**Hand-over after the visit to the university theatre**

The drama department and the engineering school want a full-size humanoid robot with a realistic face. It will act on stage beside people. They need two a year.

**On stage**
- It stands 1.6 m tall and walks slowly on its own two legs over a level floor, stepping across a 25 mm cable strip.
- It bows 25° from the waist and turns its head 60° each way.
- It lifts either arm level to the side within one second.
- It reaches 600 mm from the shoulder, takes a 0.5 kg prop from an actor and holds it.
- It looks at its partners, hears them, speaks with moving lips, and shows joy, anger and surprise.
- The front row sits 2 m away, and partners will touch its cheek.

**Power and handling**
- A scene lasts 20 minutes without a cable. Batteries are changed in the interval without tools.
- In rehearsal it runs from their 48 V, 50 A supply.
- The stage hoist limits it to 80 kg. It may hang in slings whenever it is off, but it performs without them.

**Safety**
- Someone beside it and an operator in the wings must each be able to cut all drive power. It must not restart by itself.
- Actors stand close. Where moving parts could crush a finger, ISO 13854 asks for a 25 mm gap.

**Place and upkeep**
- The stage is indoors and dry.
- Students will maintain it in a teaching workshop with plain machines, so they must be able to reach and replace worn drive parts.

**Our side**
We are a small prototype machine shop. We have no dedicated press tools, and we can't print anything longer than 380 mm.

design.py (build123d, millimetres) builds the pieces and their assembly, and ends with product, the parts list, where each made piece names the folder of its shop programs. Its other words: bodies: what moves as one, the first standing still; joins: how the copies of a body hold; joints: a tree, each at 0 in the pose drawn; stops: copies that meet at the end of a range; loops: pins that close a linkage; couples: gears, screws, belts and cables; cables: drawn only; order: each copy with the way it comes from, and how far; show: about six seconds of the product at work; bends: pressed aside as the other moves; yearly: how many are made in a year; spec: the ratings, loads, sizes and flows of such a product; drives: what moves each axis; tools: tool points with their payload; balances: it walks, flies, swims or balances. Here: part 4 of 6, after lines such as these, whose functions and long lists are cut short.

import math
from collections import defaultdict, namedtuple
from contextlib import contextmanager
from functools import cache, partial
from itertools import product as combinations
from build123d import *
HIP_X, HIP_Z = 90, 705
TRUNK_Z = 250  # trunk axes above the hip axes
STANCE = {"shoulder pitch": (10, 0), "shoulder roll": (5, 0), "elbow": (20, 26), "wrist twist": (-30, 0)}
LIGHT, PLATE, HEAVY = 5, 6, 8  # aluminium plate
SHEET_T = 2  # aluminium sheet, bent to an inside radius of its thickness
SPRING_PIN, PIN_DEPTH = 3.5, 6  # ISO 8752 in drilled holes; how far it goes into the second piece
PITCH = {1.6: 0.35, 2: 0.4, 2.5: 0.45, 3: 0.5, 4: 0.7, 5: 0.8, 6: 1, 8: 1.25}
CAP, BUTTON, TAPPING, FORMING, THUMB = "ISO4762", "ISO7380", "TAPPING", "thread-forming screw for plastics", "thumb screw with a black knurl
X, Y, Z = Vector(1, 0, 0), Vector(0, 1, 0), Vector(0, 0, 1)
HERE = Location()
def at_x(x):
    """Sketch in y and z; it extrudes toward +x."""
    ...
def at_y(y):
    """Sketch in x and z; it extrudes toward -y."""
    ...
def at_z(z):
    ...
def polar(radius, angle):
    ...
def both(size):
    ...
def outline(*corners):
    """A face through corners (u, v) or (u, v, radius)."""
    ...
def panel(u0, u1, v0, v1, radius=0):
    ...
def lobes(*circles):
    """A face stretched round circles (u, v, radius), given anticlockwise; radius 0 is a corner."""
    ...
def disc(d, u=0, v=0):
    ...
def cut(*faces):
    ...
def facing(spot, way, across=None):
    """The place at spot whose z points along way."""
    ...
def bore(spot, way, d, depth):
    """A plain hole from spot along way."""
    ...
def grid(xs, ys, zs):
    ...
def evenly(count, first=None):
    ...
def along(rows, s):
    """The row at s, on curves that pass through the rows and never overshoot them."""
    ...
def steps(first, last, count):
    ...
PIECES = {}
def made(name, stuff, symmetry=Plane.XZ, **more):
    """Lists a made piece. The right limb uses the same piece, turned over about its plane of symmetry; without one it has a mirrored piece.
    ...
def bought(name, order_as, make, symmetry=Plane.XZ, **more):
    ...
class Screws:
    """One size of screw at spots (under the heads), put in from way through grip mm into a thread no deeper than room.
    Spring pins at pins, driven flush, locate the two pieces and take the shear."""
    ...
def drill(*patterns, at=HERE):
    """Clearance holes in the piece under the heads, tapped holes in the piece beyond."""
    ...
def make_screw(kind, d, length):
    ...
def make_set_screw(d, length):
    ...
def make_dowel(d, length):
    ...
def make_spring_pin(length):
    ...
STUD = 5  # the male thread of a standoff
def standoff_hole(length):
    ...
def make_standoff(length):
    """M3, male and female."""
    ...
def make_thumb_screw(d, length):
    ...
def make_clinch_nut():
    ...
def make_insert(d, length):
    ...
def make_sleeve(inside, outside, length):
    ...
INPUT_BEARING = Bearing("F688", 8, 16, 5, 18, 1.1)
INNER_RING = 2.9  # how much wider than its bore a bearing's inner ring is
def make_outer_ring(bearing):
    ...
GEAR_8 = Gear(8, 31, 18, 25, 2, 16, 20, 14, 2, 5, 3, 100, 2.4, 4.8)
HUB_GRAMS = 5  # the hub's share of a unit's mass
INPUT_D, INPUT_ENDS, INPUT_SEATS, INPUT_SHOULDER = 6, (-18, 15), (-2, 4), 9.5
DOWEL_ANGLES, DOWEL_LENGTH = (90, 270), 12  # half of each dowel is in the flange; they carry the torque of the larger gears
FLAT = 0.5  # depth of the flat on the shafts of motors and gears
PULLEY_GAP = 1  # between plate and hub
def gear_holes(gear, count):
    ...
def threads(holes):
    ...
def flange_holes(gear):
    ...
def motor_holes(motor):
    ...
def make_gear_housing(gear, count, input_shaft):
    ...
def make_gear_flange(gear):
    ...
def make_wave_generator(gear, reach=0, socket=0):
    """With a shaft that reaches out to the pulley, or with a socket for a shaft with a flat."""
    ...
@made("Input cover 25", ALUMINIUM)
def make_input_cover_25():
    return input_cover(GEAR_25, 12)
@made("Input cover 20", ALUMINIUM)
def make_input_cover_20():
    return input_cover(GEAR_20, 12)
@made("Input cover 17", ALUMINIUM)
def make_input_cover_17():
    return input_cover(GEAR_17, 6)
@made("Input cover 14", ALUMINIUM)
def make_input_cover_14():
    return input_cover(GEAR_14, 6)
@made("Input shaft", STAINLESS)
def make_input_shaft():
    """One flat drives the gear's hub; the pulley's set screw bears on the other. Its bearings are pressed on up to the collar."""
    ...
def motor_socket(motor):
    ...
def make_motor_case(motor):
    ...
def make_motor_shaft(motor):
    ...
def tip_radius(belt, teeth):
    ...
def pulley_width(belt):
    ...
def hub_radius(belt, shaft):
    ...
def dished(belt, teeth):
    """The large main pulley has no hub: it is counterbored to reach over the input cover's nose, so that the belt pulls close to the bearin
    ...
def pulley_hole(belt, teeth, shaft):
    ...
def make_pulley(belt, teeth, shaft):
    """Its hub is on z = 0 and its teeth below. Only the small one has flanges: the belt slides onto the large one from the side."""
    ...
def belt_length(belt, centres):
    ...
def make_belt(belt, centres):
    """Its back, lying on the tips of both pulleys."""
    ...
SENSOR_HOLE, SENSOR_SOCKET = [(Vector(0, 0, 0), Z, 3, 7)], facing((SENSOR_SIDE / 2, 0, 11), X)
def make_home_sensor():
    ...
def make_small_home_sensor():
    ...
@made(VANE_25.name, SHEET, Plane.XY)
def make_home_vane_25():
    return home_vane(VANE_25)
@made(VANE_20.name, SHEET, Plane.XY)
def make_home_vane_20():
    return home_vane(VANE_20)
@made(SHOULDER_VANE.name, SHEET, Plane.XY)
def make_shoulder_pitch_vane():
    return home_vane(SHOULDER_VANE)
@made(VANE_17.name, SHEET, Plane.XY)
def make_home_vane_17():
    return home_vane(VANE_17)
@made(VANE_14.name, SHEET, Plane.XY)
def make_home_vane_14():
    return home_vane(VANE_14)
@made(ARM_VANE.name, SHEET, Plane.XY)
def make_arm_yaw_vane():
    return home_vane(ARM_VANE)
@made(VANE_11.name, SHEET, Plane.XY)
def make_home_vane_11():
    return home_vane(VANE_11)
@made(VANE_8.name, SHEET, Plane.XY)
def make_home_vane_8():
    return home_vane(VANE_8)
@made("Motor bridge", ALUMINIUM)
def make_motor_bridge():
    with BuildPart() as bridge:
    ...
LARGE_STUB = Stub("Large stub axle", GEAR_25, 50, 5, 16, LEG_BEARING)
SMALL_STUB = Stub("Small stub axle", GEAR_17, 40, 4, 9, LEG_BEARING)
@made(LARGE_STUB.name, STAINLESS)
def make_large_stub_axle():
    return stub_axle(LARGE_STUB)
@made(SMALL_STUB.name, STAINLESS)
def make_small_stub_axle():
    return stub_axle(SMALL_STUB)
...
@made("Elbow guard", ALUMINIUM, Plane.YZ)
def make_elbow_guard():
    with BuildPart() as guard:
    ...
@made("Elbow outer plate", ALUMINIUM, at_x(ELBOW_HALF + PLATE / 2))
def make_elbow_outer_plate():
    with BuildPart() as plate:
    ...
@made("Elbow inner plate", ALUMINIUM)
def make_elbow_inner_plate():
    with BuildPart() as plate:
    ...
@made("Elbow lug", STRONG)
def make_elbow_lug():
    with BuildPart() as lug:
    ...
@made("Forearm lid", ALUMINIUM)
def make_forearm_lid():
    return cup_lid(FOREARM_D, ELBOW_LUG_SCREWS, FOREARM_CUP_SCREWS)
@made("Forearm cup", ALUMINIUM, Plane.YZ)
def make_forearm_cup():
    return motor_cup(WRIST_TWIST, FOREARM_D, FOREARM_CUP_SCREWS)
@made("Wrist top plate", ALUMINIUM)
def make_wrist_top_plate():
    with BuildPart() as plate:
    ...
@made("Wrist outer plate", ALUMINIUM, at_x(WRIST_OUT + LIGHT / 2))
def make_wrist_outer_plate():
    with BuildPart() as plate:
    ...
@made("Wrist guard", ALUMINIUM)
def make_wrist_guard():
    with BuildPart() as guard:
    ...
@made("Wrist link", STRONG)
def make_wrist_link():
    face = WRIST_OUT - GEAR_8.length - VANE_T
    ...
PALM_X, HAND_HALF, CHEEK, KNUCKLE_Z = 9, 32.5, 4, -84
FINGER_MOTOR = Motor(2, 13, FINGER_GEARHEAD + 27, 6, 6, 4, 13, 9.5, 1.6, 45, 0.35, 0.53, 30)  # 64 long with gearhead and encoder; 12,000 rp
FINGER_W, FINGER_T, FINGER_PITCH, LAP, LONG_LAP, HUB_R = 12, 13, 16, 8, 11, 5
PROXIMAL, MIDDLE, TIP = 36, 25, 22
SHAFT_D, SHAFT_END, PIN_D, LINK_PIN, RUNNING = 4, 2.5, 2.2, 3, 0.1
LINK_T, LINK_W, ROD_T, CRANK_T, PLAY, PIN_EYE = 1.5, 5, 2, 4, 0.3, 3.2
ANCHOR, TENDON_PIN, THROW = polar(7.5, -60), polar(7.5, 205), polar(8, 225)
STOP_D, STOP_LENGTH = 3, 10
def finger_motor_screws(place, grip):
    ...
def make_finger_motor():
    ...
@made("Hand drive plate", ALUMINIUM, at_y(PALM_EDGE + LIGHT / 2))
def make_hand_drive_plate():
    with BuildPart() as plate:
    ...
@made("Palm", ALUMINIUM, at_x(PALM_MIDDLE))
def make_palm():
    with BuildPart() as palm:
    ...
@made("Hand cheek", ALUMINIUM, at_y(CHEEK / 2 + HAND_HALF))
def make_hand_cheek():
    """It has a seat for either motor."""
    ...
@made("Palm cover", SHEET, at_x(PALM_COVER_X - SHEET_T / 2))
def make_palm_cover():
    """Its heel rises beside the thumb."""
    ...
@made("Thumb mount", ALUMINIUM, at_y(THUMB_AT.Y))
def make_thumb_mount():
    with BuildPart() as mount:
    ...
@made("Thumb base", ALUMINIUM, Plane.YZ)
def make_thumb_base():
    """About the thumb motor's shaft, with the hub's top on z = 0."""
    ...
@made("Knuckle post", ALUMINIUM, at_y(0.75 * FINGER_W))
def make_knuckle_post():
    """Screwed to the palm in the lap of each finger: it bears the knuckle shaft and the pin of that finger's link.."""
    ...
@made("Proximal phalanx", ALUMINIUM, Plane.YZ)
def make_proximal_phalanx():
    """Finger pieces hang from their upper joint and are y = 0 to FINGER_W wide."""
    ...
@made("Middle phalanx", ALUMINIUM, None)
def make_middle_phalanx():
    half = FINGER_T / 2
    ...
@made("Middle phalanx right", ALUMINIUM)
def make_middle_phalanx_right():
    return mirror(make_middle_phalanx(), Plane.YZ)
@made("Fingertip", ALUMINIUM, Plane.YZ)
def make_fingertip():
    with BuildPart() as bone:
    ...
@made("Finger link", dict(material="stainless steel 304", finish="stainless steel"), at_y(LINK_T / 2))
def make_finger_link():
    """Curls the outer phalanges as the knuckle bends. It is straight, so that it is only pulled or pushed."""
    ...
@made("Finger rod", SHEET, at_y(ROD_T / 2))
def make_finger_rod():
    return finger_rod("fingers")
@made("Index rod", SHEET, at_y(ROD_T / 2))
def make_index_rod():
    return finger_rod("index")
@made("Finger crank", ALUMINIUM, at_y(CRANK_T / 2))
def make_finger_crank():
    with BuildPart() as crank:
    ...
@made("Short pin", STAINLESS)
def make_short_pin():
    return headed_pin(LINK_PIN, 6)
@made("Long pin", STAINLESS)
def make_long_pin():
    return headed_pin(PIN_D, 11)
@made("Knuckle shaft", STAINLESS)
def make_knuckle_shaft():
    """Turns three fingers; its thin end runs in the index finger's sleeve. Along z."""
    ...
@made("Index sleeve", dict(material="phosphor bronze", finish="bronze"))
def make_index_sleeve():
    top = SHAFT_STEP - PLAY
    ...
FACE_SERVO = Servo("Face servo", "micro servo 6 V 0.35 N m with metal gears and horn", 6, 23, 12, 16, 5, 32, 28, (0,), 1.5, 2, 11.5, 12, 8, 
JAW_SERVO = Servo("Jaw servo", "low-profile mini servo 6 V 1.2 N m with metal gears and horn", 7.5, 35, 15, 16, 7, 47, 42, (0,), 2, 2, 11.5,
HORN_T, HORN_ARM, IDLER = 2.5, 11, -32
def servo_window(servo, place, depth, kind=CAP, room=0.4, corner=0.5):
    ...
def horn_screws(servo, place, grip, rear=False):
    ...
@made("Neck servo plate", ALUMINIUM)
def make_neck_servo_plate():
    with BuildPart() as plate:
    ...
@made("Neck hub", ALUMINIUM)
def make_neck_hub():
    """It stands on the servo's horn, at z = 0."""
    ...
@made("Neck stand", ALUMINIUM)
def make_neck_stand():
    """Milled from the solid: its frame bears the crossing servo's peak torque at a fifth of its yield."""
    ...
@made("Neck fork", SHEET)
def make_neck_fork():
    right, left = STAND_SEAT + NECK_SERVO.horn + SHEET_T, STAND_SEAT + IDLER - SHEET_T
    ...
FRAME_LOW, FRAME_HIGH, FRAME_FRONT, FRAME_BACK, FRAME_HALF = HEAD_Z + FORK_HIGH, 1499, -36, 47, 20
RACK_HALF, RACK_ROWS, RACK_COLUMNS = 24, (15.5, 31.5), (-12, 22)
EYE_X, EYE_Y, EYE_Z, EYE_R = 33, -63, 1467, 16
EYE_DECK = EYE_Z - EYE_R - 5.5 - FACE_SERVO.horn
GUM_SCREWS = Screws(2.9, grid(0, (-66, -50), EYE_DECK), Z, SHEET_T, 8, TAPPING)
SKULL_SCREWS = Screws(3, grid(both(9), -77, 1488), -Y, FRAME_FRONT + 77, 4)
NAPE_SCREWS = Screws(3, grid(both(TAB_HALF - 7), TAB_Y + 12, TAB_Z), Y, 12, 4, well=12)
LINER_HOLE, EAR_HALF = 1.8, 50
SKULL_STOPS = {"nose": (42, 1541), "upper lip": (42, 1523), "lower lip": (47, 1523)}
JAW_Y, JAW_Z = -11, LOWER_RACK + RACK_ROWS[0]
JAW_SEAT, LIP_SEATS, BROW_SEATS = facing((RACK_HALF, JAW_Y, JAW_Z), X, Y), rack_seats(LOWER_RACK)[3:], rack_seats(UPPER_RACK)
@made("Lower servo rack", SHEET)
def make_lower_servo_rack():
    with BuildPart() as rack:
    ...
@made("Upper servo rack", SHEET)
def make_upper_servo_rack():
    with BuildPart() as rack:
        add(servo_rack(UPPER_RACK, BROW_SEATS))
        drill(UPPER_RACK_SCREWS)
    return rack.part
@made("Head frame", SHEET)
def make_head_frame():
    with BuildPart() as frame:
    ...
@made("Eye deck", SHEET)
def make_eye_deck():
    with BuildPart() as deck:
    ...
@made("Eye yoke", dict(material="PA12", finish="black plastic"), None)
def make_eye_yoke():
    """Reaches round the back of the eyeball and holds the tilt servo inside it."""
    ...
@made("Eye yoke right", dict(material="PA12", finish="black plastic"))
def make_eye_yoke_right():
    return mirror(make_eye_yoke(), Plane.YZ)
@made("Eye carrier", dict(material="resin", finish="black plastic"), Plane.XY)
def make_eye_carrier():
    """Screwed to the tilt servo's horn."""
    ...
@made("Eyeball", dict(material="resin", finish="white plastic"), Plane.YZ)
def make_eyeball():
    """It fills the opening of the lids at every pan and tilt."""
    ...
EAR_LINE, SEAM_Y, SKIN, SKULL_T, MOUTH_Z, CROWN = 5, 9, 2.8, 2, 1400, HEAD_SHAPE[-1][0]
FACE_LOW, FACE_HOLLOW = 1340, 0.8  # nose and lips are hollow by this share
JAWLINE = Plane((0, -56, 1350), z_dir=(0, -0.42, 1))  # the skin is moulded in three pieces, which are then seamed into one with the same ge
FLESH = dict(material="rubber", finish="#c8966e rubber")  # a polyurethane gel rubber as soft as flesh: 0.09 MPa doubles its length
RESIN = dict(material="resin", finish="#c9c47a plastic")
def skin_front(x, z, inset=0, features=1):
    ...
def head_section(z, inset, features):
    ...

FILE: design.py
@cache
def head_shape(inset, features, low, high=CROWN):
    step, dome = 2.6 if features else 5, min(high, 1520)
    levels = steps(low, dome, round((dome - low) / step))
    if high > dome:  # even steps along the curve of the crown
        levels += [dome + (CROWN - inset - dome) * polar(1, a)[1] for a in steps(0, 78, round(85 / step))[1:]]
    return Solid.make_loft([head_section(z, inset, features) for z in levels])


def behind(y):
    return Plane((0, y, 0), z_dir=Y)


def almond(u, v, long, up, down):
    ends = (u - long / 2, v), (u + long / 2, v)
    return Face(Wire([Edge.make_three_point_arc(ends[0], (u, v - down), ends[1]), Edge.make_three_point_arc(ends[1], (u, v + up), ends[0])]))


MICROPHONE, MICROPHONE_D = Vector(67.5, 4, 1448), 6


def ear_canals():
    """Notches in the rim of the face, over the microphones."""
    return Solid.extrude(at_x(-90) * lobes((MICROPHONE.Y, MICROPHONE.Z, 2), (SEAM_Y + 2, MICROPHONE.Z, 2.4)), X * 180)


def face_openings():
    """Eyes, nostrils and mouth."""
    return [*(almond(x, EYE_Z, 29, 6, 4.5) for x in both(EYE_X)), *(almond(x, 1422, 9, 1.8, 1.4) for x in both(9)), almond(0, MOUTH_Z, 46, 3.2, 3.2)]


@made("Face skin", FLESH)
def make_face_skin():
    with BuildPart() as skin:
        add(head_shape(0, 1, FACE_LOW))
        add(head_shape(SKIN, FACE_HOLLOW, FACE_LOW - 6), mode=Mode.SUBTRACT)
        split(bisect_by=behind(SEAM_Y), keep=Keep.BOTTOM)
        split(bisect_by=JAWLINE)
        with BuildSketch(at_y(-50)):
            add(face_openings())
        extrude(amount=70, mode=Mode.SUBTRACT)
        add(ear_canals(), mode=Mode.SUBTRACT)
    return skin.part


ZIP_W, ZIP_ENDS = 5, (1410, 1572)


def scalp_slit():
    """From the nape to the crown, under the wig."""
    return Solid.extrude(at_y(SEAM_Y + 10) * panel(*both(ZIP_W / 2), *ZIP_ENDS, 2), Y * 100)


def make_zip():
    with BuildPart() as fastener:
        add(scalp_slit())
        add(head_shape(0, 0, FACE_LOW), mode=Mode.INTERSECT)
        add(head_shape(SKIN, 0, FACE_LOW - 6), mode=Mode.SUBTRACT)
    return fastener.part


@made("Scalp skin", FLESH)
def make_scalp_skin():
    """It lies loose on the back skull. With its zip open it is turned forward over the ears, and the back skull comes off."""
    with BuildPart() as skin:
        add(head_shape(0, 0, FACE_LOW))
        add(head_shape(SKIN, 0, FACE_LOW - 6), mode=Mode.SUBTRACT)
        split(bisect_by=behind(SEAM_Y))
        split(bisect_by=JAWLINE)
        add(scalp_slit(), mode=Mode.SUBTRACT)
    return skin.part


NECK_FOOT = HIP_Z + TRUNK_Z + ROOF_TOP


def neck_shape(inset):
    return head_shape(inset, 0, NECK_FOOT - 2 - inset, 1405 + inset)


@made("Neck skin", FLESH)
def make_neck_skin():
    with BuildPart() as skin:
        add(neck_shape(0))
        add(neck_shape(SKIN), mode=Mode.SUBTRACT)
        split(bisect_by=at_z(NECK_FOOT))
        split(bisect_by=JAWLINE, keep=Keep.BOTTOM)
    return skin.part


EAR_PLACE = Pos(69.5, 13, 1447) * Rot(0, 7, 0) * Rot(0, 0, -32)


@made("Ear", FLESH, None)
def make_ear():
    """Flat on x = 0, its root along y = 0."""
    rim = lambda less: lobes((14, 14, 14 - less), (7, -22, 7 - less))
    with BuildPart() as ear:
        loft([at_x(x) * rim(less) for x, less in ((0, 0), (4.5, 0.3), (6.2, 1), (7, 2.2))], ruled=True)
        loft([at_x(7) * rim(3.5), at_x(4) * rim(5.5)], mode=Mode.SUBTRACT)
        add(Solid.make_sphere(6, Plane((8, 9, -3))), mode=Mode.SUBTRACT)
    return ear.part


@made("Ear right", FLESH)
def make_ear_right():
    return mirror(make_ear(), Plane.YZ)


# ---------------------------------------------------------------- skull, jaw, teeth and tongue
SKIN_TAPE, WING_RIB, WIRE_GROOVE, SKULL_POST = 0.1, 6, 1.2, 12
SPLAY_Y, SPLAY_ANGLE, SPLAY_LENGTH = -62, 40, 30  # from this y forward, the outermost windows open toward the temples
SKULL_OUT, SKULL_IN, SKULL_LOW, JAW_TOP = SKIN + SKIN_TAPE, SKIN + SKIN_TAPE + SKULL_T, 1416, 1383
CRANIUM_SCREWS = Screws(2.9, grid(both(64), SEAM_Y + 4, 1500), Y, 4, 9, TAPPING)
# The 14 points at which a button is bonded into the skin, by x and height on the left side; and the guide holes in skull and gums.
# A wire runs along under the skin from its button to a guide hole, and so draws the skin that way
PULL_POINTS = {"outer brow": (50, 1496), "middle brow": (36, 1503), "inner brow": (21, 1498), "nose": (27, 1437), "upper lip": (21, 1412), "mouth corner": (36, 1402), "lower lip": (26, 1388)}
GUIDES = {"outer brow up": (50, 1511), "middle brow up": (36, 1518), "middle brow down": (36, 1488), "inner brow up": (21, 1513), "inner brow in": (6, 1497), "nose up": (12, 1456), "corner up": (47, 1420), "corner down": (40, 1387)}
GUM_GUIDES = {"upper lip in": (8, 1411), "lower lip in": (12, 1385)}
ANCHOR_D, ANCHOR_T, PULL = 6, 1, HORN_ARM / 2  # the last is the stroke at 30 degrees


def anchor_place(name):
    """On the inside of the skin, looking inward."""
    x, z = PULL_POINTS[name]
    spot = lambda u, v: Vector(x + u, skin_front(x + u, z + v, SKIN, FACE_HOLLOW), z + v)
    return facing(spot(0, 0), (spot(0, 2) - spot(0, -2)).cross(spot(2, 0) - spot(-2, 0)), spot(2, 0) - spot(-2, 0))


def make_anchor():
    with BuildPart() as button:
        with BuildSketch():
            Circle(ANCHOR_D / 2)
            cut(*(disc(1, u) for u in both(1)))
        extrude(amount=ANCHOR_T)
    return button.part

def brow_windows(side):
    """The buttons of the brows slide in these."""
    moves = {"outer brow": [(0, 0), (0, PULL)], "middle brow": [(0, -PULL), (0, PULL)], "inner brow": [(0, 0), (0, PULL), (-PULL, 0)]}
    return [lobes(*((side * (PULL_POINTS[name][0] + u), PULL_POINTS[name][1] + v, ANCHOR_D / 2 + 1) for u, v in ends[::side])) for name, ends in moves.items()]


def eye_socket(side):
    x = side * (EYE_X + 1)
    return panel(x - 19, x + 19, 1429, 1484, 9)


def skull_shell():
    return head_shape(SKULL_OUT, 0, 1352) - head_shape(SKULL_IN, 0, 1346)


def skull_posts(screws):
    """The skull stands on four of these, two at the forehead and two at the nape; each has a well for its screw's head."""
    for spot in screws.spots:
        add(Solid.make_cylinder(SKULL_POST / 2, screws.grip + 15, Plane(spot - screws.way * screws.grip, z_dir=screws.way)) & head_shape(SKULL_OUT + 0.5, 0, 1352))
        bore(spot, screws.way, 6.5, 30)


@made("Front skull", RESIN)
def make_front_skull():
    with BuildPart() as skull:
        add(skull_shell())
        with BuildSketch(at_x(0)):  # a rib stiffens the free edge of each wing
            add(outline((-68, JAW_TOP - 3), (-57, JAW_TOP - 3), (-57, SKULL_LOW + 2), (-65, SKULL_LOW + 2)))
        add((extrude(amount=60, both=True, mode=Mode.PRIVATE) & head_shape(SKULL_OUT + 0.5, 0, 1352)) - head_shape(SKULL_OUT + WING_RIB, 0, 1346))
        with BuildSketch(at_x(0)):  # a wing tapers down each cheek to the guide hole below the corner of the mouth
            add(outline((-120, SKULL_LOW), (-64, SKULL_LOW, 3), (-64, 1394, 8), (-66, JAW_TOP + 1, 2), (-46, JAW_TOP + 1, 4), (-34, SKULL_LOW, 6), (120, SKULL_LOW), (120, CROWN), (-120, CROWN)))
        extrude(amount=100, both=True, mode=Mode.INTERSECT)
        skull_posts(SKULL_SCREWS)
        for spot in CRANIUM_SCREWS.spots:
            add(Solid.make_cylinder(5.8, 15, Plane((spot.X, SEAM_Y + 1, spot.Z), z_dir=-Y)))
        split(bisect_by=behind(SEAM_Y), keep=Keep.BOTTOM)
        with BuildSketch(at_y(FRAME_FRONT + SHEET_T)):  # fingers that stop the liners
            for side, (x, z) in combinations(both(1), SKULL_STOPS.values()):
                add(lobes((side * x, z, 3), (side * 75, z, 3)))
            cut(*(disc(LINER_HOLE, side * x, z) for side, (x, z) in combinations(both(1), SKULL_STOPS.values())))
        add(extrude(amount=5, mode=Mode.PRIVATE) & head_shape(SKULL_OUT + 0.5, 0, 1352))
        with BuildSketch(at_y(-42)):  # eye sockets, mouth, and the ways of buttons and wires
            add([eye_socket(-1), eye_socket(1), panel(-33, 33, 1400, 1422, 5)])
            add([*brow_windows(1), *brow_windows(-1), *(disc(LINER_HOLE, side * x, z) for side, (x, z) in combinations(both(1), GUIDES.values()))])
        extrude(amount=70, mode=Mode.SUBTRACT)
        for side in both(1):  # the splay gives the rims a blunt edge where the wall turns away
            way = Vector(*polar(1, side * SPLAY_ANGLE - 90))
            for window in (eye_socket(side), brow_windows(side)[0]):
                extrude(at_y(SPLAY_Y) * window, SPLAY_LENGTH, way, mode=Mode.SUBTRACT)
        for side, name in combinations(both(1), GUIDES):  # each wire lies in a groove from its guide hole toward its button
            point = next(point for point in PULL_POINTS if point.endswith(name.rsplit(" ", 1)[0]))
            (x, z), button = GUIDES[name], anchor_place(point).position
            mouth = Vector(side * x, skin_front(x, z, SKULL_OUT, 0), z)
            run = Vector(side * button.X, button.Y, button.Z) - mouth
            bore(mouth, run.normalized(), WIRE_GROOVE, run.length)
        bore(MICROPHONE - X * 150, X, MICROPHONE_D + 0.1, 170)
        drill(SKULL_SCREWS, CRANIUM_SCREWS)
    return skull.part


@made("Back skull", RESIN)
def make_back_skull():
    with BuildPart() as skull:
        add(skull_shell())
        split(bisect_by=at_z(SKULL_LOW))
        for spot in CRANIUM_SCREWS.spots:
            add(Solid.make_cylinder(5.8, CRANIUM_SCREWS.grip + 1, Plane((spot.X, SEAM_Y - 1, spot.Z), z_dir=Y)))
            bore(spot, Y, 6.5, 70)
        split(bisect_by=behind(SEAM_Y))
        skull_posts(NAPE_SCREWS)
        drill(CRANIUM_SCREWS, NAPE_SCREWS)
    return skull.part


RAMUS_X, RAMUS_T = RACK_HALF + JAW_SERVO.horn, 3
TONGUE_SEAT, TONGUE_WALL, TONGUE_UP, TONGUE_T = facing((-4, -53, 1392), X, Y), 5, 2, 3
JAW_SCREWS = horn_screws(JAW_SERVO, JAW_SEAT, RAMUS_T)
ARCH, ARCH_Y = (25, 30), -54  # half width and half depth of the ellipse that the rows of teeth follow, and its centre
GUM_PROUD, GUM_T = 0.5, 7


@made("Jaw", RESIN)
def make_jaw():
    """The chin, two arms up to its pivots, and a wall for the tongue's servo. It lies in the skin's chin as in a cup; fully open, the cheeks pull back with 0.45 N m."""
    with BuildPart() as jaw:
        for x in (RAMUS_X, -RAMUS_X - RAMUS_T):
            with BuildSketch(at_x(x)):
                add([lobes((JAW_Y, JAW_Z, 8), (-24, 1386, 7)), lobes((-24, 1386, 7), (-50, JAW_TOP - 4, 4))])
            extrude(amount=RAMUS_T)
        with BuildSketch(at_z(JAW_TOP - 3)):
            add(panel(-45, 45, -100, -44))
        floor = extrude(amount=3, mode=Mode.PRIVATE)
        with BuildSketch(at_x(0)):
            add(outline((-110, 1350), (-70, 1350), (-44, 1372), (-44, JAW_TOP - 1), (-110, JAW_TOP - 1)))
        chin = extrude(amount=60, both=True, mode=Mode.PRIVATE) - head_shape(SKULL_IN + 0.5, 0, 1346)
        add((floor + chin) & head_shape(SKULL_OUT + 0.5, 0, 1352))
        with BuildSketch(at_x(TONGUE_SEAT.position.X)):
            add(panel(-66, -29, JAW_TOP - 3, 1400.5, 1))
        extrude(amount=-TONGUE_WALL)
        add(Solid.make_cylinder(4, RAMUS_X - RACK_HALF - 0.3, Plane((-RAMUS_X, JAW_Y, JAW_Z), z_dir=X)))
        bore((-RAMUS_X - RAMUS_T, JAW_Y, JAW_Z), X, 4.5, RAMUS_X + RAMUS_T - RACK_HALF - 8.5)
        bore((-RAMUS_X, JAW_Y, JAW_Z), X, PIN_D + 0.3, 20)
        servo_window(FACE_SERVO, TONGUE_SEAT, TONGUE_WALL, FORMING)
        drill(JAW_SCREWS)
    return jaw.part


def arch(z, high, more, thick):
    """A horseshoe from z, open to the back."""
    with BuildPart() as shoe:
        with BuildSketch(Plane((0, ARCH_Y, z))):
            Ellipse(ARCH[0] + more, ARCH[1] + more)
            Ellipse(ARCH[0] + more - thick, ARCH[1] + more - thick, mode=Mode.SUBTRACT)
            cut(panel(-40, 40, -8, 40))
        extrude(amount=high)
    return shoe.part


def gum_guides(name):
    x, z = GUM_GUIDES[name]
    for u in both(x):
        bore((u, ARCH_Y, z), -Y, LINER_HOLE, 40)


@made("Upper gum", dict(material="resin", finish="#c8506a paint"))
def make_upper_gum():
    with BuildPart() as gum:
        add(arch(MOUTH_Z + 8, 9, GUM_PROUD, GUM_T))
        with BuildSketch(at_z(MOUTH_Z + 13)):
            add(panel(-4.5, 4.5, -80, -45, 2))
        extrude(amount=4)
        with BuildSketch(at_z(MOUTH_Z + 17)):
            add(panel(-4.5, 4.5, -71, -45, 2))
        extrude(amount=EYE_DECK - SHEET_T - MOUTH_Z - 17)
        drill(GUM_SCREWS)
        gum_guides("upper lip in")
    return gum.part


@made("Lower gum", dict(material="resin", finish="#c8506a paint"))
def make_lower_gum():
    with BuildPart() as gum:
        add(arch(JAW_TOP, MOUTH_Z - 8 - JAW_TOP, GUM_PROUD, GUM_T))
        gum_guides("lower lip in")
    return gum.part


@made("Teeth", dict(material="resin", finish="white plastic"))
def make_teeth():
    """One row, on z = 0."""
    with BuildPart() as teeth:
        add(arch(0, 7.5, 0, 5))
        with BuildSketch(Plane((0, ARCH_Y, 0))):
            for angle in steps(-60, 60, 8):
                c, s = polar(1, angle)
                add(disc(1.4, ARCH[0] * s, -ARCH[1] * c))
        extrude(amount=7.5, mode=Mode.SUBTRACT)
    return teeth.part


@made("Tongue", dict(material="rubber NR", finish="#c8506a rubber"))
def make_tongue():
    """About the servo's axis; its root is bonded to the horn."""
    x = TONGUE_SEAT.position.X + FACE_SERVO.horn
    with BuildPart() as tongue:
        with BuildSketch(at_z(TONGUE_UP)):
            add(outline((x, 4), (x, -15.5), (-10, -15.5, 1), (-9, -22, 5), (x + 2, -22, 5), (x + 4, -12, 5), (x + 4, 4)))
        extrude(amount=TONGUE_T)
    return tongue.part


# ---------------------------------------------------------------- wig, brows and glasses
HAIR = [(1405, 70, -70, 72), (1430, 79, -76, 88), (1465, 82, -84, 101), (1500, 84, -92, 105), (1535, 84, -95, 101), (1558, 77, -93, 89), (1577, 58, -76, 66), (1588, 33, -48, 38), (1592, 8, -16, 6)]
HAIRLINE, TUFT, TUFT_ROOT = 1541, 26, 11
WIG_GRIP = 0.3  # its elastic cap presses into the skin
# height, how many, how far round from the back, how far they stand off
TUFT_ROWS = [(1440, 6, 42, 0.2), (1466, 7, 46, 0.2), (1496, 14, 92, 0.2), (1518, 16, 106, 0.15), (1537, 18, 118, 0.25), (1554, 23, 173, 0.45), (1569, 18, 171, 0.6), (1581, 11, 165, 0.8), (1588, 5, 150, 0.8)]


def hair_point(z, angle):
    half, front, back = along(HAIR, z)
    c, s = polar(1, angle)
    r = (abs(c) ** 2.3 + abs(s) ** 2.3) ** (-1 / 2.3)
    return Vector(half * r * s, (front + back) / 2 + (back - front) / 2 * r * c, z)


def make_wig():
    levels = steps(HAIR[0][0], 1520, 9) + [1520 + (HAIR[-1][0] - 1520) * polar(1, a)[1] for a in steps(0, 76, 9)[1:]]
    with BuildPart() as wig:
        add(Solid.make_loft([Wire([Edge.make_spline([hair_point(z, a) for a in evenly(24, 0)], periodic=True, parameters=list(range(25)))]) for z in levels]))
        with BuildSketch(at_x(0)):  # round the face and the ears
            add(outline((-120, 1395), (50, 1395), (44, 1440, 10), (42, 1482, 18), (-16, 1482, 4), (-30, 1500, 20), (-52, 1522, 25), (-66, HAIRLINE, 15), (-120, HAIRLINE + 3)))
        extrude(amount=110, both=True, mode=Mode.SUBTRACT)
        add(head_shape(WIG_GRIP, 0, 1380), mode=Mode.SUBTRACT)
        tufts = []
        for row, (z, count, span, lift) in enumerate(TUFT_ROWS):
            for k, angle in enumerate(steps(-span, span, count)):
                root = hair_point(z + 3 * math.sin(5 * k + row), angle)
                out = (root - Vector(0, 0, 1490)).normalized()
                comb = Vector(0.3 + 0.4 * math.sin(3 * k + row), -0.6, 1) if z > 1530 else Vector(0.2 * math.sin(3 * k + row), 0.2, -1)  # up and forward on top, down at the sides
                way = (out * lift + (comb - out * comb.dot(out)).normalized() * (1.1 - lift)).normalized()
                foot, tip = Plane(root - out * 4.5, z_dir=out), root + way * min(TUFT * (1.1 - lift / 2) + 4 * math.sin(7 * k), (1600 - root.Z) / max(way.Z, 0.1))
                tufts.append(Solid.make_loft([(foot * outline(*(polar(TUFT_ROOT, a + 40 * k) for a in evenly(5)))).outer_wire(), Vertex(tip)], ruled=True))
        add(tufts)
    return wig.part


BROW = [(13, 1483, 2), (24, 1486.5, 3), (38, 1488.5, 3), (50, 1486, 2), (56, 1482, 0.8)]  # x, height, half height


def make_brow(side):
    def section(x):
        z, high = along(BROW, x)
        return Wire.make_ellipse(high + 0.5, 0.7, Plane((side * x, skin_front(x, z) - 0.6, z), x_dir=Z, z_dir=X))

    return Solid.make_loft([section(x) for x in steps(BROW[0][0], BROW[-1][0], 8)])


GLASSES_T, GLASSES_WRAP, TEMPLE_X = 4, 170, 77
GLASSES_PLACE = Pos(0, -97, EYE_Z)


def lens_outline(side):
    return outline(*((side * u, v, r) for u, v, r in ((14, -12, 9), (56, -12, 10), (60, 11, 5), (10, 11, 6))))


def wrapped(first, thick):
    """The bowed slab that rims and lenses are cut from."""
    return make_sleeve(2 * (GLASSES_WRAP - first - thick), 2 * (GLASSES_WRAP - first), 60).moved(Pos(0, GLASSES_WRAP, -30) * Rot(0, 0, 90))


def make_glasses_frame():
    with BuildPart() as frame:
        with BuildSketch(at_y(25)):
            add(outline(*(c for side in (1, -1) for c in [(side * u, v, r) for u, v, r in ((6, 4, 2), (11, -15, 11), (59, -15, 12), (63, 4, 1), (68, 4, 0), (68, 13, 2), (36, 15.5, 60), (5, 13, 6))][::side])))
            cut(lens_outline(1), lens_outline(-1))
        extrude(amount=30)
        add(wrapped(0, GLASSES_T), mode=Mode.INTERSECT)
        with BuildSketch(at_z(5)):
            for side in both(1):
                add(outline(*((side * u, v) for u, v in ((64.5, 15), (67.5, 15), (TEMPLE_X + 1, 60), (TEMPLE_X + 1, 84), (TEMPLE_X - 1.5, 108), (TEMPLE_X - 3.8, 108), (TEMPLE_X - 2, 83), (TEMPLE_X - 2, 60)))))
        extrude(amount=7)
    return frame.part


def make_lens(side):
    with BuildPart() as lens:
        with BuildSketch(at_y(25)):
            add(lens_outline(side))
        extrude(amount=30)
        add(wrapped(1, 2), mode=Mode.INTERSECT)
    return lens.part


# ================================================================ putting it together
COPIES, BODIES = defaultdict(list), defaultdict(list)
JOINS, JOINTS, COUPLES, LOOPS, STOPS, DRIVES, BENDS, TOOLS, CABLES = ([] for _ in range(9))
BENCHES, FRAMES, SOCKETS = [[]], {}, {}
LEAD_FORK = 5  # a motor's lead parts this far before its plugs


def moved_first(name, side):
    """What the controller takes out of the way before an axis runs through its whole range."""
    own, other = ("left ", "right ")[::side]
    arms_out = {limb + "shoulder roll": 45 for limb in (own, other)}
    if name in ("hip yaw", "hip roll", "ankle yaw", "ankle roll"):
        return {other + "hip roll": 28} | arms_out
    if name in ("hip pitch", "waist roll", "waist yaw", "trunk pitch", "trunk roll"):
        return arms_out
    if name in ("arm yaw", "wrist twist", "wrist pitch", "wrist roll"):
        return {own + "shoulder roll": 25}
    return {own + "shoulder pitch": 70} if name == "shoulder roll" else {}


def flipped(v):
    return Vector(-v.X, v.Y, v.Z)


def rounded(v):
    return [round(c, 4) + 0.0 for c in v]


class Link:
    """A body. Places on it are given as for the left side; side -1 mirrors them."""

    def __init__(self, name, frame, side=1, prefix=""):
        self.name, self.frame, self.side, self.prefix = name, frame, side, prefix
        FRAMES[name] = frame

    def own(self, v):
        return Vector(v) if self.side > 0 else flipped(Vector(v))

    def point(self, spot):
        return rounded((self.frame * Pos(self.own(spot))).position)

    def direction(self, way):
        return rounded((self.frame * Pos(self.own(way))).position - self.frame.position)

    def axis(self, way):
        """Turning about it is the same movement on both sides."""
        return self.direction(Vector(way) * self.side)

    def limb(self, side):
        return Link(self.name, self.frame, side, "left " if side > 0 else "right ") if side else self

    def hinge(self, name, spot, axis, limits=None, body=None, stay=False):
        """The next link, about spot unless it stays on this one's origin. Limits count from the straight pose."""
        angle = STANCE.get(name, (0, 0))[self.side < 0]
        joint = dict(name=self.prefix + name, type="hinge", on=self.name, moves=self.prefix + (body or name), at=self.point(spot), axis=self.axis(axis))
        after = moved_first(name, self.side)
        JOINTS.append(joint | ({"range": [v - angle for v in limits]} if limits else {}) | ({"after": after} if after else {}))
        turn = Location((0, 0, 0), tuple(self.own(Vector(axis) * self.side)), angle)
        link = Link(joint["moves"], self.frame if stay else self.frame * Pos(self.own(spot)) * turn, self.side, self.prefix)
        link.joint = joint["name"]
        return link

    def copy(self, name, at=HERE):
        symmetry = PIECES[name].symmetry
        if self.side < 0:
            name, symmetry = (name, symmetry) if symmetry else (name + " right", Plane.YZ)
            mirror_plane = Location(symmetry)
            place = Plane(at * mirror_plane)
            at = Location(Plane(flipped(place.origin), flipped(place.x_dir), -flipped(place.z_dir))) * mirror_plane.inverse()
        COPIES[name].append(self.frame * at)
        BODIES[self.name].append(f"{name}-{len(COPIES[name])}")
        return BODIES[self.name][-1]

    def step(self, copies, way, travel=60):
        BENCHES[-1].append({"put": copies} | ({"from": self.direction(way), "travel": travel} if BENCHES[-1] else {}))

    def put(self, name, way=Z, at=HERE, travel=60, **joins):
        copy = self.copy(name, at)
        self.step([copy], way, travel)
        JOINS.extend([copy, other, how] for how, other in joins.items())
        return copy

    def screw(self, *patterns, at=HERE, through=None):
        """Spring pins go in first; through names the piece under the heads."""
        for s in patterns:
            for spot in s.pins:
                length = s.grip + PIN_DEPTH
                pin = bought(f"Spring pin {SPRING_PIN}x{length}", f"slotted spring pin {SPRING_PIN} x {length}, ISO 8752", partial(make_spring_pin, length), finish="blackened steel", material="spring steel")
                self.put(pin, s.way, at * facing(spot, s.way), length + 1, press=f"{through}-{len(COPIES[through])}")
            size = f"{'M' * (s.kind in (CAP, BUTTON))}{s.d:g}x{s.length:g}"
            title = {CAP: "Cap screw", BUTTON: "Button screw"}.get(s.kind, "Tapping screw")
            thread = {"threads": [{"male": True, "d": s.d, "pitch": -2 * PITCH[s.d], "from": (0, 0, 0), "to": (0, 0, -s.length)}]} if s.kind == FORMING else {}
            name = bought(f"{title} {size}", f"{s.kind} {size}", partial(make_screw, s.kind, s.d, s.length), finish="blackened steel", **thread)
            self.step([self.copy(name, at * facing(p, s.way)) for p in s.spots], Plane(at * facing((0, 0, 0), s.way)).z_dir, s.length + s.well + 2)

    def thumb_screws(self, s):
        thread = {"male": True, "d": s.d, "pitch": PITCH[s.d], "from": (0, 0, 0), "to": (0, 0, -s.length)}
        name = bought(f"Thumb screw M{s.d}x{s.length}", f"{s.kind}, M{s.d} x {s.length}", partial(make_thumb_screw, s.d, s.length), finish="black plastic", grams=4, threads=[thread])
        self.step([self.copy(name, facing(p, s.way)) for p in s.spots], s.way, s.length + 2)

    def clinch_nuts(self, sheet, places):
        for place in places:
            self.put(bought("Clinch nut M3", "CLINCH M3", make_clinch_nut, finish="zinc steel"), Plane(place).z_dir, place, 4, press=sheet)

    def socket(self, name, place):
        """Where a cable ends; it leaves along the place's z."""
        SOCKETS[name] = self.name, Vector(self.point(place.position)), Vector(self.direction(Plane(place).z_dir))

    def clip(self, on, place, inside=18):
        name = bought(f"Cable clip {inside}", "adhesive cable tie mount with tie", partial(make_cable_clip, inside), finish="black plastic", material="PA6")
        self.put(name, Plane(place).z_dir, place, 4, glue=on)

    def standoffs(self, name, length, places):
        stud = {"male": True, "d": 3, "pitch": PITCH[3], "from": (0, 0, 0), "to": (0, 0, -STUD)}
        bought(name, f"hexagon standoff M3 x {length}, male and female", partial(make_standoff, length), finish="brass", material="brass C360", threads=[stud, *threads(standoff_hole(length))])
        self.step([self.copy(name, place) for place in places], Plane(places[0]).z_dir, STUD + 2)

    def set_screw(self, d, length, place, reach=0):
        name = bought(f"Set screw M{d}x{length}", f"ISO4026 M{d}x{length}", partial(make_set_screw, d, length), finish="blackened steel")
        self.put(name, Plane(place).z_dir, place, length + 1 + reach)

    @contextmanager
    def aside(self, name, way, travel=100):
        """What is put within this is built on another bench, and then comes from way."""
        BENCHES.append([])
        yield
        group = {"group": self.prefix + name, "steps": BENCHES.pop()}
        first = not BENCHES[-1]
        BENCHES[-1] += [group, {"put": ["@" + group["group"]]} | ({} if first else {"from": self.direction(way), "travel": travel})]


def bearing_rings(b, driven, carrier, place, carrier_place):
    order_as = f"flanged ball bearing {b.number}ZZ, {b.bore} x {b.outside} x {b.width}" if b.flange else f"BEARING {b.number}"
    inner = bought(f"Bearing {b.number} inner ring", order_as, partial(make_sleeve, b.bore, b.bore + INNER_RING, b.width), finish="steel")
    outer = bought(f"Bearing {b.number} outer ring", order_as, partial(make_outer_ring, b), finish="steel")
    return [driven.copy(inner, place), carrier.copy(outer, carrier_place)]


def fit_bearing(driven, carrier, stub, axle, place, carrier_place):
    """The inner ring slides onto the stub axle with retaining compound, since a press would load the gear's roller bearing;
    the plate that closes the fork then slides over the outer ring."""
    along_axle = Pos(0, 0, stub.length)
    rings = bearing_rings(stub.bearing, driven, carrier, place * along_axle, carrier_place * along_axle)
    driven.step(rings, Plane(place).z_dir, 8)
    JOINS.append([rings[0], axle, "glue"])

class Axle:
    """A driven joint as it is built: the gear's housing on the carrier, its flange on the driven link."""

    def __init__(self, name, drive, parent, spot, axis, limits, body, on_child=False):
        self.drive, self.link = drive, parent.hinge(name, spot, axis, limits, body)
        self.carrier, self.driven = (self.link, parent) if on_child else (parent, self.link)
        self.at, self.out_at = (HERE, Pos(spot)) if on_child else (Pos(spot), HERE)
        self.place = self.at * drive.place
        self.input = self.carrier.hinge(name + " input", self.place.position, axis, stay=True)
        self.rotor = self.carrier.hinge(name + " motor", (self.at * drive.motor_place).position, axis, stay=True) if drive.centres else self.input
        self.ratio, self.shaft = drive.gear.ratio if on_child else -drive.gear.ratio, None

    def gear(self, way):
        d, g = self.drive, self.drive.gear
        unit = f"flat strain wave reducer size {g.size}, {g.ratio}:1, with crossed roller bearing and " + ("input shaft in two ball bearings" if g is GEAR_8 else "hub for a shaft with a flat")
        if g is GEAR_8:
            kind, make = "shaft", partial(make_wave_generator, g, reach=d.plate + PULLEY_GAP + pulley_width(d.belt))
        else:
            kind, make = "socket", partial(make_wave_generator, g, socket=INPUT_D if d.covered else d.motor.shaft)
        housing = bought(f"Gear {g.size} housing" + f" {d.screws} holes" * (d.screws > 6), unit, partial(make_gear_housing, g, d.screws, g is GEAR_8), finish="steel", grams=0.78 * g.grams - HUB_GRAMS, threads=threads(gear_holes(g, d.screws)))
        flange = bought(f"Gear {g.size} flange", unit, partial(make_gear_flange, g), finish="steel", grams=0.22 * g.grams, threads=threads(flange_holes(g)))
        generator = bought(f"Gear {g.size} wave generator with {kind}", unit, make, finish="steel", grams=HUB_GRAMS)
        parts = [self.carrier.copy(housing, self.place), self.driven.copy(flange, self.out_at * d.flange), self.input.copy(generator, self.place)]
        with self.carrier.aside(self.link.joint.removeprefix(self.link.prefix) + " gear", way, 30):
            self.carrier.step(parts, way)
            for angle in DOWEL_ANGLES if g.dowel else []:
                dowel = bought(f"Dowel {g.dowel}x{DOWEL_LENGTH}", f"ISO2338 {g.dowel}x{DOWEL_LENGTH}", partial(make_dowel, g.dowel, DOWEL_LENGTH), finish="steel")
                self.driven.put(dowel, d.way, self.out_at * d.flange * Pos(*polar(g.out_circle / 2, angle), -DOWEL_LENGTH / 2), 8, glue=parts[1])  # anaerobic retaining compound
            if d.vane:
                self.driven.put(d.flag.name, d.way, self.out_at * d.vane_place(), 8)
        if not d.centres:  # the motor's flat carries the torque; retaining compound takes up the play
            JOINS.append([parts[2], self.shaft, "glue"])
        self.generator = parts[2]
        COUPLES.append(dict(follows=self.input.joint, drive=self.link.joint, ratio=self.ratio, between=[parts[2], parts[1]], unit=True))

    def input_shaft(self):
        """The bearings' inner rings are pressed on the shaft; their outer rings in the cover, and the shaft in the gear's hub, have retaining compound."""
        d, b, back = self.drive, INPUT_BEARING, self.at * self.drive.back
        seats = back * Pos(0, 0, INPUT_SEATS[0] + b.width) * Rot(180, 0, 0), back * Pos(0, 0, INPUT_SEATS[1])
        near, far = (bearing_rings(b, self.input, self.carrier, seat, seat) for seat in seats)
        with self.carrier.aside(self.link.joint.removeprefix(self.link.prefix) + " input shaft", -d.way, 2 - INPUT_ENDS[0]):
            shaft = self.input.put("Input shaft", at=back, glue=self.generator)
            self.input.step(near, -d.way, 18)
            cover = self.carrier.put(f"Input cover {d.gear.size}", -d.way, back, 20)
            self.input.step(far, -d.way, 12)
        for inner, outer in (near, far):
            JOINS.extend([[inner, shaft, "press"], [outer, cover, "glue"]])
        return shaft

    def bolt_housing(self):
        self.spindle = self.input_shaft() if self.drive.covered else self.generator
        self.carrier.screw(self.drive.housing, at=self.at)

    def bolt_output(self, grip, sunk=0):
        self.driven.screw(self.drive.output(grip, sunk), at=self.out_at)

    def motor(self):
        d, m = self.drive, self.drive.motor
        unit = f"brushed DC motor 48 V {m.watts} W with 512-line encoder"
        case = bought(f"Motor {m.watts} W", unit, partial(make_motor_case, m), Plane.YZ, finish="black paint" if m.watts < 100 else "dark grey paint", grams=0.97 * m.grams, threads=threads(motor_holes(m)))
        shaft = bought(f"Motor {m.watts} W rotor", unit, partial(make_motor_shaft, m), finish="steel", grams=0.03 * m.grams)
        parts = [self.carrier.copy(case, self.at * d.case_place), self.rotor.copy(shaft, self.at * d.rotor_place)]
        self.carrier.step(parts, d.motor_way, m.reach + 2)
        self.carrier.screw(d.motor_screws, at=self.at)
        self.shaft = parts[1]
        self.carrier.socket(self.link.joint, self.at * d.case_place * motor_socket(m))
        self.carrier.socket(self.link.joint + " fork", self.at * d.case_place * motor_socket(m) * Pos(0, 0, LEAD_FORK))
        DRIVES.append(dict(joint=self.link.joint, by=parts, **d.ratings()))

    def pulley(self, link, teeth, shaft, place):
        """A set screw on the flat, and retaining compound in the bore, which alone bears three times the peak torque; it comes off hot."""
        belt, hole = self.drive.belt, pulley_hole(self.drive.belt, teeth, shaft)
        order_as = f"timing pulley {belt.profile}, {teeth} teeth, bore {shaft}" + ", counterbored, without hub" * dished(belt, teeth)
        name = bought(f"Pulley {teeth} teeth", order_as, partial(make_pulley, belt, teeth, shaft), finish="aluminium", material="aluminium 6061-T6", threads=threads(hole))
        copy = link.put(name, -Plane(place).z_dir, place, 16, glue=self.shaft if teeth == belt.small else self.spindle)
        length = belt.set_screw + 1
        link.set_screw(belt.set_screw, length, place * facing((FLAT - shaft / 2 - length, 0, hole[0][0].Z), -X), tip_radius(belt, teeth) - hub_radius(belt, shaft) + 3 if teeth == belt.large else 0)
        return copy

    def belt(self, sideways=False):
        """Motor, pulleys, belt and home sensor, once the gear is bolted to its plate. The sensor comes in sideways where it is covered."""
        d, belt = self.drive, self.drive.belt
        hub = -d.plate - PULLEY_GAP
        if d.bridge:
            with self.carrier.aside(self.link.joint.removeprefix(self.link.prefix) + " motor", -d.way, 20):
                self.carrier.put("Motor bridge", at=self.at * d.motor_place)
                self.motor()
                small = self.pulley(self.rotor, belt.small, d.motor.shaft, self.at * d.rotor_place * Pos(0, 0, -PLATE - PULLEY_GAP))
            self.carrier.screw(d.bridge_screws, at=self.at)
        else:
            if not self.shaft:
                self.motor()
            small = self.pulley(self.rotor, belt.small, d.motor.shaft, self.at * d.rotor_place * Pos(0, 0, hub))
        large = self.pulley(self.input, belt.large, d.gear.shaft, self.place * Pos(0, 0, hub))
        length = belt_length(belt, d.centres)
        name = bought(f"Belt {length} at {d.centres}", f"timing belt {belt.profile} {length} x {belt.width}", partial(make_belt, belt, d.centres), finish="black rubber", material="rubber CR")
        band = self.carrier.copy(name, self.place * Pos(0, 0, hub - pulley_width(belt) + belt.flange + 0.5))
        BENCHES[-1].append({"put": [band], "in_place": "wound"})  # an endless belt: it is hung on the small pulley and slid onto the large one, and the motor is pulled back in its slots
        COUPLES.append(dict(follows=self.rotor.joint, drive=self.input.joint, between=[small, large], belt=band))
        if not d.small_sensor:
            self.sensor(sideways)

    def sensor(self, sideways=False):
        d, order_as = self.drive, "photo sensor 5 V with background suppression and open-collector output, range set from 2 to 18 mm"
        if d.small_sensor:
            sensor = bought("Small home sensor", order_as + ", with lugs", make_small_home_sensor, finish="black plastic", grams=3)
        else:
            sensor = bought("Home sensor", order_as, make_home_sensor, finish="black plastic", grams=4, threads=threads(SENSOR_HOLE))
        self.carrier.put(sensor, Plane(d.sensor_place).x_dir if sideways else d.way, self.at * d.sensor_place, 20 if sideways else 2)
        self.carrier.screw(d.sensor_screw, at=self.at)
        self.carrier.socket(self.link.joint + " home", self.at * d.sensor_place * SENSOR_SOCKET)

    def stub(self, stub, span):
        """The stub axle opposite the gear, span beyond its flange."""
        self.stub_place = self.drive.out * Pos(0, 0, span)
        self.axle, self.stub_kind = self.driven.put(stub.name, self.drive.way, self.out_at * self.stub_place, 20), stub

    def tie(self, stub, span):
        self.stub(stub, span)
        self.bolt_output(span + stub.flange)

    def bearing(self):
        fit_bearing(self.driven, self.carrier, self.stub_kind, self.axle, self.out_at * self.stub_place, self.at * self.stub_place)

    def force_sensor(self, cell, flange):
        d = self.drive
        self.driven.put(flange, d.way, d.out)
        name = bought(cell.name, f"six-axis force sensor {cell.d} x {cell.high}", partial(make_force_sensor, cell), finish=cell.finish, grams=cell.grams, threads=threads(cell_holes(cell)))
        self.driven.put(name, d.way, d.out * Pos(0, 0, CELL_FLANGE))
        self.bolt_output(CELL_FLANGE + CELL_WEB)
        self.driven.socket(self.driven.prefix + cell.name.lower(), d.out * Pos(0, 0, CELL_FLANGE) * cell_socket(cell))


def fit_board(link, name, place, piece="Driver board"):
    way = Plane(place).z_dir
    link.standoffs("Board spacer", SPACER, [place * Pos(u, v, 0) for u, v in BOARD_HOLES])
    link.put(piece, way, place * Pos(0, 0, SPACER), 30)
    link.screw(Screws(3, [(place * Pos(u, v, SPACER + BOARD_T)).position for u, v in BOARD_HOLES], way, BOARD_T, 3.5))
    for kind, plugs, high in (("motor", MOTOR_PLUGS, 12), ("encoder", ENCODER_PLUGS, 7), ("bus", BUS_PLUGS, 7), ("power", [(u * link.side, v) for u, v in POWER_PLUGS], 12)):
        for k, (u, v) in enumerate(plugs, 1):
            link.socket(f"{link.prefix}{name} {kind} {k}", place * Pos(u, v, SPACER + high))


def build_leg(pelvis):
    """From the hip's yaw gear down, the outer side first; the inner plates close the forks."""
    origin = (0, 0, 0)
    yaw = Axle("hip yaw", HIP_YAW, pelvis, (HIP_X, 0, 0), Z, (-15, 30), "hip yoke")
    roll = Axle("hip roll", HIP_ROLL, yaw.link, origin, -Y, (-20, 30), "hip block")
    pitch = Axle("hip pitch", HIP_PITCH, roll.link, origin, -X, (-30, 80), "thigh", on_child=True)
    knee = Axle("knee", KNEE, pitch.link, AT_KNEE.position, X, (0, 80), "shank")
    ankle = Axle("ankle pitch", ANKLE_PITCH, knee.link, AT_ANKLE.position, -X, (-20, 45), "ankle block")
    tilt = Axle("ankle roll", ANKLE_ROLL, ankle.link, origin, -Y, (-20, 20), "ankle yoke", on_child=True)
    turn = Axle("ankle yaw", ANKLE_YAW, tilt.link, origin, Z, (-30, 30), "foot")
    yoke, block, thigh, shank, cross, cradle, foot = (a.link for a in (yaw, roll, pitch, knee, ankle, tilt, turn))
    with pelvis.aside("leg", -Z, 40):
        yoke.put("Hip top plate")
        yaw.gear(Z)
        yaw.bolt_output(HIP_TOP_T)
        yoke.put("Hip roll plate", -Z)
        yoke.screw(HIP_FRONT_SCREWS, through="Hip top plate")
        roll.gear(Y)
        roll.bolt_housing()
        roll.belt()
        stud = {"male": True, "d": 3, "pitch": PITCH[3], "from": (0, 0, 0), "to": (0, 0, -STUD)}
        idler = bought("Belt idler", f"stud-type idler roller {IDLER_D} x 7.5 with ball bearing, M3", make_idler, finish="blackened steel", grams=6, threads=[stud])
        yoke.step([yoke.copy(idler, facing(p, -Y)) for p in IDLERS], -Y, 20)
        block.put("Cross block", Y)
        roll.tie(LARGE_STUB, BLOCK_BACK - BLOCK_FRONT)
        roll.bearing()
        yoke.put("Hip back plate", Y)
        yoke.screw(HIP_BACK_SCREWS)
        pitch.gear(X)
        pitch.tie(LARGE_STUB, BLOCK_OUT - BLOCK_IN)
        thigh.put("Thigh outer plate", X)
        pitch.bolt_housing()
        pitch.belt()
        knee.gear(-X)
        knee.bolt_housing()
        knee.belt()
        thigh.step([thigh.copy("Thigh cross plate", Pos(0, y, 0)) for y in (0, 2 * THIGH_WEB_Y)], -X)
        thigh.screw(*THIGH_OUT_SCREWS, through="Thigh outer plate")
        shank.put("Knee lug", -X)
        knee.bolt_output(HEAVY)
        shank.put("Shank top plate", -Z)
        shank.screw(KNEE_LUG_SCREWS, through="Shank top plate")
        shank.put("Shank outer plate", X)
        shank.screw(SHANK_OUT_SCREWS[0], through="Shank outer plate")
        ankle.gear(-X)
        ankle.bolt_housing()
        ankle.belt()
        shank.step([shank.copy("Shank web"), shank.copy("Shank bar")], -X)
        shank.screw(*SHANK_OUT_SCREWS[1:])
        cross.put("Ankle block", -X)
        ankle.tie(SMALL_STUB, ANKLE_OUT - ANKLE_IN)
        ankle.bearing()
        shank.put("Shank inner plate", -X)
        shank.screw(*SHANK_IN_SCREWS)
        knee.stub(LARGE_STUB, BLOCK_OUT - BLOCK_IN)
        shank.screw(KNEE_STUB_SCREWS)
        pitch.bearing()
        knee.bearing()
        with thigh.aside("thigh inner plate", -X, 60):
            inner = thigh.put("Thigh inner plate")
            thigh.clip(inner, THIGH_CLIP)
        thigh.screw(THIGH_IN_SCREWS)
        tilt.gear(Y)
        tilt.tie(SMALL_STUB, ANKLE_BLOCK_BACK - ANKLE_BLOCK_FRONT)
        with cradle.aside("ankle roll drive", Y):
            cradle.put("Ankle roll plate")
            tilt.motor()
        tilt.bolt_housing()
        tilt.belt()
        tilt.bearing()
        cradle.put("Ankle front plate", -Y)
        cradle.put("Bearing cap", -Y, facing((0, ANKLE_FRONT - PLATE, 0), -Y))
        cradle.screw(cap_screws((0, ANKLE_FRONT - PLATE, 0)))
        with cradle.aside("ankle yaw drive", -Z):
            cradle.put("Ankle yaw plate")
            turn.gear(-Z)
            turn.bolt_housing()
            turn.belt()
        cradle.screw(YOKE_BACK_SCREWS, YOKE_FRONT_SCREWS, through="Ankle yaw plate")
        turn.force_sensor(FOOT_CELL, "Ankle sensor flange")
        with foot.aside("sole", -Z):
            sole = foot.put("Sole plate")
            foot.put("Foot cover", Z)
            foot.screw(COVER_SCREWS)
        foot.screw(SOLE_SCREWS, through="Sole plate")
        foot.put("Sole pad", -Z, glue=sole)
        fit_board(thigh, "thigh board", THIGH_BOARD)
        fit_board(shank, "shank board", SHANK_BOARD)
        with thigh.aside("thigh shell", -Y, 200):
            shell = thigh.put("Thigh shell")
            insert = bought("Insert M4", f"INSERT M4x{INSERT_LENGTH}", partial(make_insert, KNOBS.d, INSERT_LENGTH), finish="brass")
            for spot in KNOBS.spots:
                thigh.put(insert, X, facing(spot, X), 8, press=shell)
            thigh.thumb_screws(KNOBS)
        thigh.screw(SHELL_OUT_SCREWS, SHELL_IN_SCREWS)
    yaw.bolt_housing()
    yaw.belt(sideways=True)


def fit_unit(link, unit, place, grip):
    name = bought(unit.name, unit.order_as, partial(make_unit, unit), finish=unit.finish, grams=unit.grams, **({} if unit.through else dict(threads=threads(unit_holes(unit)))))
    copy = link.put(name, Plane(place).z_dir, place, 4)
    for k, mouth in enumerate(unit_sockets(unit), 1):
        link.socket(f"{copy} {k}", place * mouth)
    link.screw(unit_screws(unit, place, grip))
    return copy


def fit_button(chest, name, order_as, spot, cap, finish):
    """Through the roof, with its nut beneath."""
    thread = lambda male, end: [{"male": male, "d": 16, "pitch": 1, "from": (0, 0, 0), "to": (0, 0, end)}]
    chest.put(bought(name, order_as, partial(make_button, cap), finish=finish, grams=25, threads=thread(True, -14)), Z, Pos(spot))
    chest.put(bought("Button nut", "ring nut M16 x 1", partial(make_sleeve, 16, 21, 4), finish="black plastic", threads=thread(False, 4)), -Z, Pos(spot - Z * (HEAVY + 4)))
    for k, x in enumerate(both(4), 1):
        chest.socket(f"{name.lower()} {k}", facing(spot + Vector(x, 0, -30), -Z))


def finger_motor(hand, rotor, place, grip, flat=X):
    m, unit = FINGER_MOTOR, "geared DC motor 48 V 2 W, 400:1, with encoder, 13 x 64"
    case = bought("Finger motor", unit, make_finger_motor, Plane.YZ, finish="steel", grams=0.9 * m.grams, threads=threads(motor_holes(m)))
    parts = [hand.copy(case, place), rotor.copy(bought("Finger motor shaft", unit, partial(make_motor_shaft, m), finish="steel", grams=0.1 * m.grams), facing(place.position, Plane(place).z_dir, -flat))]
    hand.step(parts, Plane(place).z_dir, m.reach + 1)
    hand.screw(finger_motor_screws(place, grip))
    hand.socket(rotor.joint, place * motor_socket(m))
    DRIVES.append(dict(joint=rotor.joint, by=parts, rated=m.rated, peak=m.peak, speed=m.rpm * 6))


def lap_screw(link, at):
    link.screw(Screws(2, [Vector(0, FINGER_W, 0)], Y, FINGER_W / 2, 6), at=at)


def fit_tip(link, at):
    """The last phalanx is clamped to the middle one."""
    link.put("Fingertip", -Plane(at).y_dir, at * Pos(0, 0, -MIDDLE))
    lap_screw(link, at * Pos(0, 0, -MIDDLE))


def close_loop(first, second, spot):
    LOOPS.append(dict(between=[first.name, second.name], at=first.point(spot), axis=first.axis(Y)))


def build_finger(hand, shaft, name, y):
    """With its link and its post; it is then threaded on the knuckle shaft."""
    root = Pos(0, y, KNUCKLE_Z)
    joint = root * Pos(0, 0, -PROXIMAL)
    outer = shaft.hinge(name + " outer", joint.position, Y, stay=True)
    beside = root * Pos(0, FINGER_W + PLAY, 0)
    anchor, pin = ((beside * Pos(x, LINK_T + PLAY / 2, z)).position for x, z in (ANCHOR, (TENDON_PIN[0], TENDON_PIN[1] - PROXIMAL)))
    link = hand.hinge(name + " link", anchor - Y, Y, stay=True)
    with hand.aside(name, -Y, 90):
        middle = outer.put("Middle phalanx", at=joint)
        fit_tip(outer, joint)
        shaft.put("Proximal phalanx", -Y, root)
        outer.put("Long pin", -Y, joint * facing((0, -PLAY / 2, 0), -Y), press=middle)
        post = hand.put("Knuckle post", Y, root)
        link.put("Finger link", Y, beside)
        outer.put("Short pin", Y, facing(pin, Y), press=middle)
        hand.put("Short pin", Y, facing(anchor, Y), press=post)
    shaft.set_screw(2, 4, root * facing((HUB_R, FINGER_W / 4, 0), X))
    close_loop(link, outer, pin - Y)


def stop_pin(hand, plate, spot, way):
    """Pressed in from way until it is flush with the plate's far face at spot."""
    name = bought("Stop pin", f"ISO2338 {STOP_D}x{STOP_LENGTH}", partial(make_dowel, STOP_D, STOP_LENGTH), finish="steel")
    return hand.put(name, way, facing(spot, way), STOP_LENGTH, press=plate)
